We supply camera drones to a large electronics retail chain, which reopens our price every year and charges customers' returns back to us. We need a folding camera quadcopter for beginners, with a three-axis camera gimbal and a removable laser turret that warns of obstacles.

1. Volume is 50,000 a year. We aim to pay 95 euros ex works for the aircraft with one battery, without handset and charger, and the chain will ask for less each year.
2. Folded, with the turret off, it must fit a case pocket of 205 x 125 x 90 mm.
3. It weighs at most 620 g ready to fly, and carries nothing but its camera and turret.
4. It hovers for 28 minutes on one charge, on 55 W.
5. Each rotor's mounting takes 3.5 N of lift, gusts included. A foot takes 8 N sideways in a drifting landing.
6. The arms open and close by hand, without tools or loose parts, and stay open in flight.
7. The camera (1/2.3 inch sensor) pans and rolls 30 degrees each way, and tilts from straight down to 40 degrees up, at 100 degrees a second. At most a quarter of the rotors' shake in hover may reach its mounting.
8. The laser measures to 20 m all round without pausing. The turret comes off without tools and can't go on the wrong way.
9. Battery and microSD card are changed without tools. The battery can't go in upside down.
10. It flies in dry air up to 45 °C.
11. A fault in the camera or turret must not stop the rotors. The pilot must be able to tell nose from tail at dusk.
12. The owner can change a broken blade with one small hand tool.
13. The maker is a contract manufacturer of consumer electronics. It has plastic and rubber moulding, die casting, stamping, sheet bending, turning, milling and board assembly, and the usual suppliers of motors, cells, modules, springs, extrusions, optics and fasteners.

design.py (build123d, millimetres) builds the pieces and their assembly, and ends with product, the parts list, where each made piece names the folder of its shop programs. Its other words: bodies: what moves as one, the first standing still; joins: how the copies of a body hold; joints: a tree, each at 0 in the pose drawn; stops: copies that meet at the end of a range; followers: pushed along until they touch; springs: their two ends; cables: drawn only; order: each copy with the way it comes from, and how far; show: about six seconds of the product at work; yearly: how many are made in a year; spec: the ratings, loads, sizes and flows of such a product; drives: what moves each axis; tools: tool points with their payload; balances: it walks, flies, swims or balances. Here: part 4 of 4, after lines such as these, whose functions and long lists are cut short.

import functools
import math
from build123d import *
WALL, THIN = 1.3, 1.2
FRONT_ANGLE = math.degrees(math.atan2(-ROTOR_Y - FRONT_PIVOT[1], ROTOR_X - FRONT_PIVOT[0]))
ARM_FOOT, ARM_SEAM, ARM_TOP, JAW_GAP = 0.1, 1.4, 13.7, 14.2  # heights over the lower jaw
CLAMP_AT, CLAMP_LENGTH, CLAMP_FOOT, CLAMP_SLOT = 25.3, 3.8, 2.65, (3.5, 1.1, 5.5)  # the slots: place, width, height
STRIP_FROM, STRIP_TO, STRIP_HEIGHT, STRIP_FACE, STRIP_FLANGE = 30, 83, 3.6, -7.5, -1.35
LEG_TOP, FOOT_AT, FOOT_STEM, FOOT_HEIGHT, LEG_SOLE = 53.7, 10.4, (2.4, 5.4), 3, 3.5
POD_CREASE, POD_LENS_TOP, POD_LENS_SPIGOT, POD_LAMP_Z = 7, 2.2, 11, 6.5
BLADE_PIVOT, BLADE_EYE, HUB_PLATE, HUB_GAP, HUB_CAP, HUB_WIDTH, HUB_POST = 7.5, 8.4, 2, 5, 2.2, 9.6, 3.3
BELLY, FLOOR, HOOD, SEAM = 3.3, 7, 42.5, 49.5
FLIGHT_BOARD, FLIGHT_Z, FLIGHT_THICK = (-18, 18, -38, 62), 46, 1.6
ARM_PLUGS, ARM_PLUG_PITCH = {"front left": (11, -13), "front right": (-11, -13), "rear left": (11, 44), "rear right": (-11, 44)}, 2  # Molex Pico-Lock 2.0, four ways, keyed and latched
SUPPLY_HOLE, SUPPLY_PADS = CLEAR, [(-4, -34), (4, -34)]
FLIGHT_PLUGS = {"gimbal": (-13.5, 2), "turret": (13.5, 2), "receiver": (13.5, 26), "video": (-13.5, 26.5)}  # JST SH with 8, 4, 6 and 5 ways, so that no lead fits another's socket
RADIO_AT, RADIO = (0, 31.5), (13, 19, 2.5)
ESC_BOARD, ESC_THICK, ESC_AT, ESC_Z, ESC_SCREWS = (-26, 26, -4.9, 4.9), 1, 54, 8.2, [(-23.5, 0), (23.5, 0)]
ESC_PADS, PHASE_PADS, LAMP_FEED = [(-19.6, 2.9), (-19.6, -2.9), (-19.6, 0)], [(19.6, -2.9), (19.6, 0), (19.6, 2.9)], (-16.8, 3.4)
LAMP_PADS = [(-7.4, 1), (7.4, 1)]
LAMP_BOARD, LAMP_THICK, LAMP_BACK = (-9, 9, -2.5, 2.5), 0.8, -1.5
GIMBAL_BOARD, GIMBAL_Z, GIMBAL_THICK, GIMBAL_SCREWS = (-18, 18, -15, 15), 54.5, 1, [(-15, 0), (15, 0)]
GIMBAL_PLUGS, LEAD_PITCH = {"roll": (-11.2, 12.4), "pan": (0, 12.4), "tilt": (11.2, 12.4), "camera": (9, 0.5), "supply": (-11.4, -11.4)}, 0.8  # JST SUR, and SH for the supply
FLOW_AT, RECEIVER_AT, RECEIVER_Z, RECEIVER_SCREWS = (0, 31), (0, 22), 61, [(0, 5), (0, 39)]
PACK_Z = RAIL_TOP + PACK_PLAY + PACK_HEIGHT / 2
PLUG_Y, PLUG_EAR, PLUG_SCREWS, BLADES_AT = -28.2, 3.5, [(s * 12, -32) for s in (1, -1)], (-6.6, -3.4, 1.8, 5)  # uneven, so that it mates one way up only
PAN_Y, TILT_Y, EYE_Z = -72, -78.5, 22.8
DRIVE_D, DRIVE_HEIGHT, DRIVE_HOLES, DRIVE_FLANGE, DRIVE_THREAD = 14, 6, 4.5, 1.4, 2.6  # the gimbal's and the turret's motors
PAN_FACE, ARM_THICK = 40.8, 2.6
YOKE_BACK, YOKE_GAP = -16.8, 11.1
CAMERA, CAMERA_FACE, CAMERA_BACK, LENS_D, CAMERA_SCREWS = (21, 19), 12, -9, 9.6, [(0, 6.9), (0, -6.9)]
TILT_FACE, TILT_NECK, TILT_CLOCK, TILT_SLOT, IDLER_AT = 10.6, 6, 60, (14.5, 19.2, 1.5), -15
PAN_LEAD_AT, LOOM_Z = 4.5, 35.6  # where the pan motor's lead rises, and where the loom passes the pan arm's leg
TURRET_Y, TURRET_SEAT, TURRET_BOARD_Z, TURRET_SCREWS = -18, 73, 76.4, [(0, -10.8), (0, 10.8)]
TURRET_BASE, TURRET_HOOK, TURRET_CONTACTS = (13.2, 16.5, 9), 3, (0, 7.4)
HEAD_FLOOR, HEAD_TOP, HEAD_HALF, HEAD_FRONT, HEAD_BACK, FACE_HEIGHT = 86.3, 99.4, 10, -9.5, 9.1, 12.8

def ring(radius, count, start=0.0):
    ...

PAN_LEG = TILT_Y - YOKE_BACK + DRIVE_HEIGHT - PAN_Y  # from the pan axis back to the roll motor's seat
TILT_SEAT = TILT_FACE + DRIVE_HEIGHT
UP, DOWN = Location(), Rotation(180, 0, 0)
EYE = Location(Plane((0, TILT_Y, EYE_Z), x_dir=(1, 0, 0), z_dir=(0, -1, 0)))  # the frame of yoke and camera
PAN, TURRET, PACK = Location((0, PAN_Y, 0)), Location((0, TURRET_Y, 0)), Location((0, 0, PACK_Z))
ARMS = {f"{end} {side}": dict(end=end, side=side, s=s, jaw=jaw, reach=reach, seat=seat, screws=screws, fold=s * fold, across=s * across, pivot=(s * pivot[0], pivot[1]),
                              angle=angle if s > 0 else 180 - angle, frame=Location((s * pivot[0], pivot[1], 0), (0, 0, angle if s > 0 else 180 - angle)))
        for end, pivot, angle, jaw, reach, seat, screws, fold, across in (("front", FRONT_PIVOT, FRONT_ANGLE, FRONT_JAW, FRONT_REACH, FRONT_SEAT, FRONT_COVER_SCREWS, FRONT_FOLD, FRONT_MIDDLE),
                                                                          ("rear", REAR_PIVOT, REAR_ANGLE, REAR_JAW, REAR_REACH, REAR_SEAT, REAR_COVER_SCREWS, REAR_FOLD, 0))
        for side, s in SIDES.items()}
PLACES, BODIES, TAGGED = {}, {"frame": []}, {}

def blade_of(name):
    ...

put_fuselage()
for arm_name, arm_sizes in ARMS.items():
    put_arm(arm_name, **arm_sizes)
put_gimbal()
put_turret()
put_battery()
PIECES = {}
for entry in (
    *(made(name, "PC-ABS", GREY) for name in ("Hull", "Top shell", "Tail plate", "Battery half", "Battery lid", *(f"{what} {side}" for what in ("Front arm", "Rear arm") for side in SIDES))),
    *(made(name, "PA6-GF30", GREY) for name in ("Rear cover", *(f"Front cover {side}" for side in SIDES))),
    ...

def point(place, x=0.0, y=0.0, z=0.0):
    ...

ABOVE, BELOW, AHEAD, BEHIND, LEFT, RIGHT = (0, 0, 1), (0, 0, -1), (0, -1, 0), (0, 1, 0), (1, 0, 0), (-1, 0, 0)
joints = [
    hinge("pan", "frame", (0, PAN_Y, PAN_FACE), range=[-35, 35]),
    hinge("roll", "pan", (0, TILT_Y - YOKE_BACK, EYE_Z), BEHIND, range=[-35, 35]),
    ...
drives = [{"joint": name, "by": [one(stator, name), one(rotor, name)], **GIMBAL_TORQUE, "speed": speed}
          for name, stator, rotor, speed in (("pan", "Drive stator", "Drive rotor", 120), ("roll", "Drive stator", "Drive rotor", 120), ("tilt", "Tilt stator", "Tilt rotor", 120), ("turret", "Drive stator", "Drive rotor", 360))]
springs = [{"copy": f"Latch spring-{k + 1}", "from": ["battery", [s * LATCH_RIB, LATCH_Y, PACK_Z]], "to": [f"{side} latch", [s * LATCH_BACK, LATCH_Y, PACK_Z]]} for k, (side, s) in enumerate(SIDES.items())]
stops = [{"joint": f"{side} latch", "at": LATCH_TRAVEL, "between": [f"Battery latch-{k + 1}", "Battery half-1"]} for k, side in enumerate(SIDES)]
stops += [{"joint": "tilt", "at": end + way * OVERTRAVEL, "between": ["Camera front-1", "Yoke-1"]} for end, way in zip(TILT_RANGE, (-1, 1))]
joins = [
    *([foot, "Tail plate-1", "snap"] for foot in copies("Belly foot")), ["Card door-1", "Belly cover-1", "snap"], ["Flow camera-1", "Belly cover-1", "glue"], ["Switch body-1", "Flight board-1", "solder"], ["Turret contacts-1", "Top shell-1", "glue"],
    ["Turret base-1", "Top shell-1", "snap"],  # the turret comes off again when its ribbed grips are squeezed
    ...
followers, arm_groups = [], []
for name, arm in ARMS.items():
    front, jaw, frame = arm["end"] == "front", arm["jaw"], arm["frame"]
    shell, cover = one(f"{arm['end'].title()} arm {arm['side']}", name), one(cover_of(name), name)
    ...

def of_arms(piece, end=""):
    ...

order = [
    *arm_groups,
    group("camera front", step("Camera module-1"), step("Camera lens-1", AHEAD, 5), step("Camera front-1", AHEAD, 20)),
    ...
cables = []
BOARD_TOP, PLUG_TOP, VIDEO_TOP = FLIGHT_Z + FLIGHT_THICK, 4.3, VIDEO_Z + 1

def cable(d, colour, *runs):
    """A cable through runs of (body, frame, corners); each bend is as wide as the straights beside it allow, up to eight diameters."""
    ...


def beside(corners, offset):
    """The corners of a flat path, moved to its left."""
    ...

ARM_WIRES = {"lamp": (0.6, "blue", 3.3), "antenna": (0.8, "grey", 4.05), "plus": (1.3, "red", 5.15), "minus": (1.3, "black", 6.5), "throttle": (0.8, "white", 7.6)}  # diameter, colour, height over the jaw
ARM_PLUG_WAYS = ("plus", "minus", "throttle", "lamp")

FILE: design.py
def arm_cables(name, end, s, jaw, reach, seat, frame, across, screws, **arm):
    """Each lead that crosses the hinge is clamped in the arm and lies round the cam's well; folding winds on 16 mm more, which a bight in the fuselage pays out."""
    body, front, under = f"{name} arm", end == "front", jaw + ESC_Z
    side = -s if front else s  # the side of the hub's window
    lane, (plug_x, plug_y) = across + side * CLAMP_SLOT[0], ARM_PLUGS[name]
    on_esc = lambda pad, z: [(ESC_AT + pad[0], across + pad[1], under), (ESC_AT + pad[0], across + pad[1], z)]
    lamp_pads = [((STRIP_FROM + STRIP_TO) / 2 + s * x, s * LAMP_BACK, jaw + ARM_SEAM + LAMP_BOARD[3] + y) if front else (reach + y, x, POD_LAMP_Z + LAMP_THICK) for x, y in LAMP_PADS]

    def to_lamp(k, y, z):
        x, v, height = lamp_pads[k]
        if front:
            return [(43, s * 1.4, z), (x, s * 1.4, height), (x, v, height)]
        return [(46, y, z), (screws[1] + 4, y, z), (reach - 19, y * 0.7, jaw + 2.6), (reach - 14, y * 0.7, seat - 3.8), (reach - 9, y * 0.7, seat - 4.4), (reach - 6.5, v, height + 2), (x, v, height + 2), (x, v, height)]

    def through_hub(wire, start, inside, lane=lane):
        d, colour, height = ARM_WIRES[wire]
        z, lifted = jaw + height, jaw + height + 0.7
        hub = [*((CLAMP_AT + way, lane, z) for way in (3.5, -1, -3.2)), (15, side * 3.05, lifted), (6.4, side * 2.8, lifted), (2.2, side * 5.05, lifted)]
        cable(d, colour, (body, frame, start + hub), ("frame", UP, [(s * x, y, lifted + up) for x, y, up in inside[0]] + [(s * x, y, z) for x, y, z in inside[1]]))

    for k, wire in enumerate(ARM_PLUG_WAYS):
        z, pin_y, level = jaw + ARM_WIRES[wire][2], plug_y + s * (k - 1.5) * ARM_PLUG_PITCH, BOARD_TOP + 1
        if wire == "lamp":
            start = to_lamp(1, side * 4.6, jaw + 3.3)[::-1] + [(34, lane, z)]
        else:
            start = [(ESC_AT + ESC_PADS[k][0], across + ESC_PADS[k][1], under - ARM_WIRES[wire][0] / 2)]  # soldered flat
        if front:
            inside = [(22, -52.4, 0.3), (4 + k, -52, 3), (4 + k, -41, 4)], [(20.6, -33, 53 + 1.4 * k), (20.6, pin_y, level)]
        else:
            lanes = 20.9 - 1.4 * (k % 2)
            inside = [(lanes, 68, 0), (lanes, 46 - k, 2)], [(lanes, 46 - k, 28 + k), (lanes, 62 - k, 29 + k), (lanes, 62 - k, 39 + k / 2), (20.9, pin_y, 39.5), (20.9, pin_y, level)]
        slot = across + math.copysign(CLAMP_SLOT[0], ESC_PADS[k][1]) if k < 2 else lane  # each power wire takes the slot before its pad
        through_hub(wire, start, (inside[0], [*inside[1], (abs(plug_x) + 4.5, pin_y, level)]), slot)
    cable(0.6, "red", (body, frame, on_esc(LAMP_FEED, jaw + 5.6) + to_lamp(0, LAMP_FEED[1] * 1.25, jaw + 5.6)))
    for k, pad in enumerate(PHASE_PADS):
        v, z, past = (k - 1) * 1.2, jaw + 3.2 + 1.2 * (k == 1), 3.3 if k > 0 else -3.3
        down = [] if front else [(reach - 20, past * 0.8, z)]
        cable(1.15, "black", (body, frame, [*on_esc(pad, z), (screws[1], past, z + 0.7), *down, (reach - 14, v, seat - 4.3), *((reach - 7.2, v, seat + up) for up in (-4.3, -0.7, 3.2))]))
    if front:  # the antennas' coaxial leads
        z = jaw + ARM_WIRES["antenna"][2]
        start = [(reach + 9.8, 0, 35), (reach + 9.8, 0, 40), (reach + 5.5, side, z), (reach - 9, side * 3, z), (screws[1], side * 4.8, z - 0.7), (90, side * 4.6, z - 0.7)]
        radio = (RADIO_AT[0] - 3.5, RADIO_AT[1] + 2 - RADIO[1] / 2)
        rest = [(14, -36, 56), (20.4, -34, 52), (20.4, -34, 10.6), (8, -24, 10.6), (6, -20, VIDEO_TOP + 0.4)] if s > 0 else [(12, -30, 58), (8, -10, 54), (-radio[0], radio[1] - 8, BOARD_TOP + 2.4), (-radio[0], radio[1], BOARD_TOP + 2.4)]
        through_hub("antenna", start, ([(22, -52.4, 0.3), (3, -53, 1.5), (3, -42, 6)], rest))


for arm_name, arm_sizes in ARMS.items():
    arm_cables(arm_name, **arm_sizes)
for (pad_x, pad_y), colour in zip(SUPPLY_PADS, ("red", "black")):
    cable(2.2, colour, ("frame", UP, [(pad_x, PLUG_Y - 7.6, PACK_Z - 2.4), (pad_x, -45, PACK_Z - 2.4), (pad_x, -45, 36.6), (pad_x, pad_y, 41.5), (pad_x, pad_y, FLIGHT_Z)]))


def plugged(name, up, aside=0.0):
    """A lead rises from its plug on the flight board."""
    x, y = FLIGHT_PLUGS[name]
    return [(x, y + aside, BOARD_TOP + PLUG_TOP + more) for more in (0, up)]


for k, colour in enumerate(("red",) * 3 + ("black",) * 3 + ("white", "yellow")):  # the gimbal's supply hangs slack, so that it doesn't short the dampers
    x, y, top = GIMBAL_PLUGS["supply"][0] + 3.5 - k, PAN_Y + GIMBAL_PLUGS["supply"][1], GIMBAL_Z + GIMBAL_THICK + PLUG_TOP
    cable(0.6, colour, ("frame", UP, [*plugged("gimbal", 8, k - 3.5), (x, -16, 60), (x, -32, 68), (x, -44, 61), (x, -58, 66), (x, y, top + 3), (x, y, top)]))
for k, colour in enumerate(("red", "black", "white", "yellow")):
    v, (x, y), under = 1.5 - k, TURRET_CONTACTS, TURRET_SEAT - WALL - 1.2
    cable(0.6, colour, ("frame", UP, [*plugged("turret", 9 + v, v), (13.5, -28, 62 + v), (-6, -28, 63 + v), (x + 2 * v, TURRET_Y + y, 62), (x + 2 * v, TURRET_Y + y, under)]))
    cable(0.6, colour, ("turret", TURRET, [(*ring(0.5, 4)[k], z) for z in (TURRET_BOARD_Z + 4, HEAD_TOP - FACE_HEIGHT / 2 - 4.6)]))  # from the slip ring's rotor to the ranger
cable(0.8, "grey", ("frame", UP, [*plugged("receiver", 4), (8, 42, 56), (-8, 42, 56), (-8, 9, 56), (11, 9, RECEIVER_Z - 1.5), (11, RECEIVER_AT[1] - 4, RECEIVER_Z - 1.5)]))
cable(0.8, "grey", ("frame", UP, [*plugged("video", 3.5), (-20.4, 26, 55.4), (-20.4, 26, 44), (-20.4, 4, 36), (-20.4, 26, 22), (-20.4, 26, 14), (-19.4, 26, 10.6), (-8, 26, 10.6), (-8, 6, 12), (-2, 4, VIDEO_TOP + 0.4)]))
cable(0.6, "orange", ("frame", UP, [(4, FLOW_AT[1] - 5, BELLY + THIN + 4.9), (4, 23, BELLY + THIN + 4.9), (4, 20.5, VIDEO_TOP + 0.4), (4, 16, VIDEO_TOP + 0.3)]))

# The gimbal's loom is 28 wires in four rows of seven: 2.9 x 1.7 in bores and slots of 4. It twists in each hollow shaft.
WIRE, COAX, WIRE_PITCH, LEAD_TOP = 0.4, 0.3, 0.42, GIMBAL_Z + GIMBAL_THICK + 3.8
LOOM = [*(("roll", 0, k) for k in range(7)), *(("tilt", 1, k) for k in range(7)), *(("camera", 2, k) for k in range(4)), *(("video", 2, k) for k in range(4, 7)), *(("video", 3, k) for k in range(7))]
LEG_BACK, UNDER_BOARD = PAN_LEG + ARM_THICK + 1.1, GIMBAL_Z - 1.6
PAN_WAY = [(0, PAN_FACE + 2), (0, PAN_FACE - 1.6), (8.5, PAN_FACE - 1.6), (12.2, LOOM_Z), (LEG_BACK, LOOM_Z), (LEG_BACK, EYE_Z), (PAN_LEG - 1, EYE_Z)]  # y, z
YOKE_WAY = [(0, YOKE_BACK - 2), (0, YOKE_BACK + 1.3), (7, YOKE_BACK + 1.3), (10, YOKE_BACK + 0.9), (17.9, YOKE_BACK + 0.9), (17.9, 0), (TILT_SEAT - 2, 0)]  # x, z


def from_socket(lead, k, z):
    """From a socket on the gimbal board, over its rear edge and in under it."""
    (x, y), edge = GIMBAL_PLUGS[lead], GIMBAL_BOARD[3] + 1.4
    x, top = x + (k - (1.5 if lead == "camera" else 3.5)) * LEAD_PITCH, LEAD_TOP + (2.4 if lead == "camera" else 1.6)
    return [(x, y, LEAD_TOP), (x, y, top), (x, edge + 0.6 * (lead == "camera"), top), (x, edge + 0.6 * (lead == "camera"), z), (x * 0.9, GIMBAL_BOARD[3] - 2, z)]


for k in range(7):
    v = (k - 3) * WIRE_PITCH
    cable(WIRE, "black", ("frame", PAN, [*from_socket("pan", k, GIMBAL_Z - 1), (v, PAN_LEAD_AT, GIMBAL_Z - 1), (v, PAN_LEAD_AT, PAN_FACE + DRIVE_HEIGHT)]))
for number, (lead, row, k) in enumerate(LOOM):
    v, w = (k - 3) * WIRE_PITCH, (row - 1.5) * WIRE_PITCH
    z = UNDER_BOARD - w
    if lead == "video":
        x = (number - 22.5) * COAX
        start = [(x, -30 - PAN_Y, VIDEO_TOP + 0.2), (x, -45 - PAN_Y, VIDEO_TOP + 0.7), (x, -45 - PAN_Y, 15), (x, -38 - PAN_Y, 19), (x, -43 - PAN_Y, 24), (x, -43 - PAN_Y, z - 3), (x, 19, z - 0.2)]
    else:
        start = from_socket(lead, k, z)
    runs = [("frame", PAN, [*start, (v, 5, z), (v, w, z), (v, w, PAN_FACE + DRIVE_HEIGHT)])]
    pan, yoke = [(v, y, z) for y, z in beside(PAN_WAY, w)], [(x, v, z) for x, z in beside(YOKE_WAY, w - WIRE_PITCH / 2)]
    if lead == "roll":  # it ends on the stator's rim
        runs.append(("pan", PAN, [*pan[:3], (v, PAN_LEG - 0.9, EYE_Z + DRIVE_D / 2 + 3), (v, PAN_LEG - 0.9, EYE_Z + DRIVE_D / 2)]))
    elif lead == "tilt":
        runs += [("pan", PAN, pan), ("roll", EYE, [*yoke[:5], (yoke[4][0], v, -3.4), (TILT_SEAT, v, -3.4)])]
    else:
        runs += [("pan", PAN, pan), ("roll", EYE, yoke), ("tilt", EYE, [(TILT_FACE - 2, v, yoke[-1][2]), (6.5, v, yoke[-1][2])])]
    cable(*((COAX, "grey") if lead == "video" else (WIRE, "black")), *runs)


def spin(turns):
    return {f"{name} rotor": (1 if blade_of(name) == "Blade CCW" else -1) * 360 * turns for name in ARMS}


product = {
    "name": "Folding camera quadcopter",
    "yearly": 50000,
    "pieces": PIECES,
    "bodies": BODIES,
    "joins": joins,
    "joints": joints,
    "drives": drives,
    "stops": stops,
    "followers": followers,
    "springs": springs,
    "cables": cables,
    "order": order,
    "balances": True,
    "tools": [{"on": "Camera front-1", "at": [0, TILT_Y - CAMERA_FACE, EYE_Z], "payload_kg": 0}],  # the camera is all that it carries
    "show": [
        {"move": {**spin(2), "turret": 180, "tilt": 30}, "seconds": 1.3},
        {"move": {**spin(5), "turret": 540, "tilt": -90, "pan": 30}, "seconds": 1.6, "steady": True},
        {"move": {**spin(8), "turret": 900, "tilt": -20, "pan": -30, "roll": 20}, "seconds": 1.6, "steady": True},
        {"move": {**spin(10), "turret": 1080, "tilt": 0, "pan": 0, "roll": 0}, "seconds": 1.3},
    ],
    "spec": {"grams": 554, "volts": 7.6, "watts": 55, "run_hours": 0.47,
             "loads": [{"on": cap, "newtons": 3.5, "way": list(ABOVE), "at": point(place, z=HUB_PLATE + HUB_GAP + HUB_CAP)} for cap, place in zip(of_arms("Hub cap")[::2], PLACES["Hub cap"][::2])]  # 3.05 N of thrust at 9000 rpm and a gust; the right arms mirror these two
             + [{"on": "Front cover left-1", "newtons": 8, "way": point(Rotation(0, 0, FRONT_ANGLE), -1), "at": point(PLACES["Leg foot"][0], 2.5, 0, FOOT_HEIGHT + 1)}]},  # a foot drags in a landing with drift
}
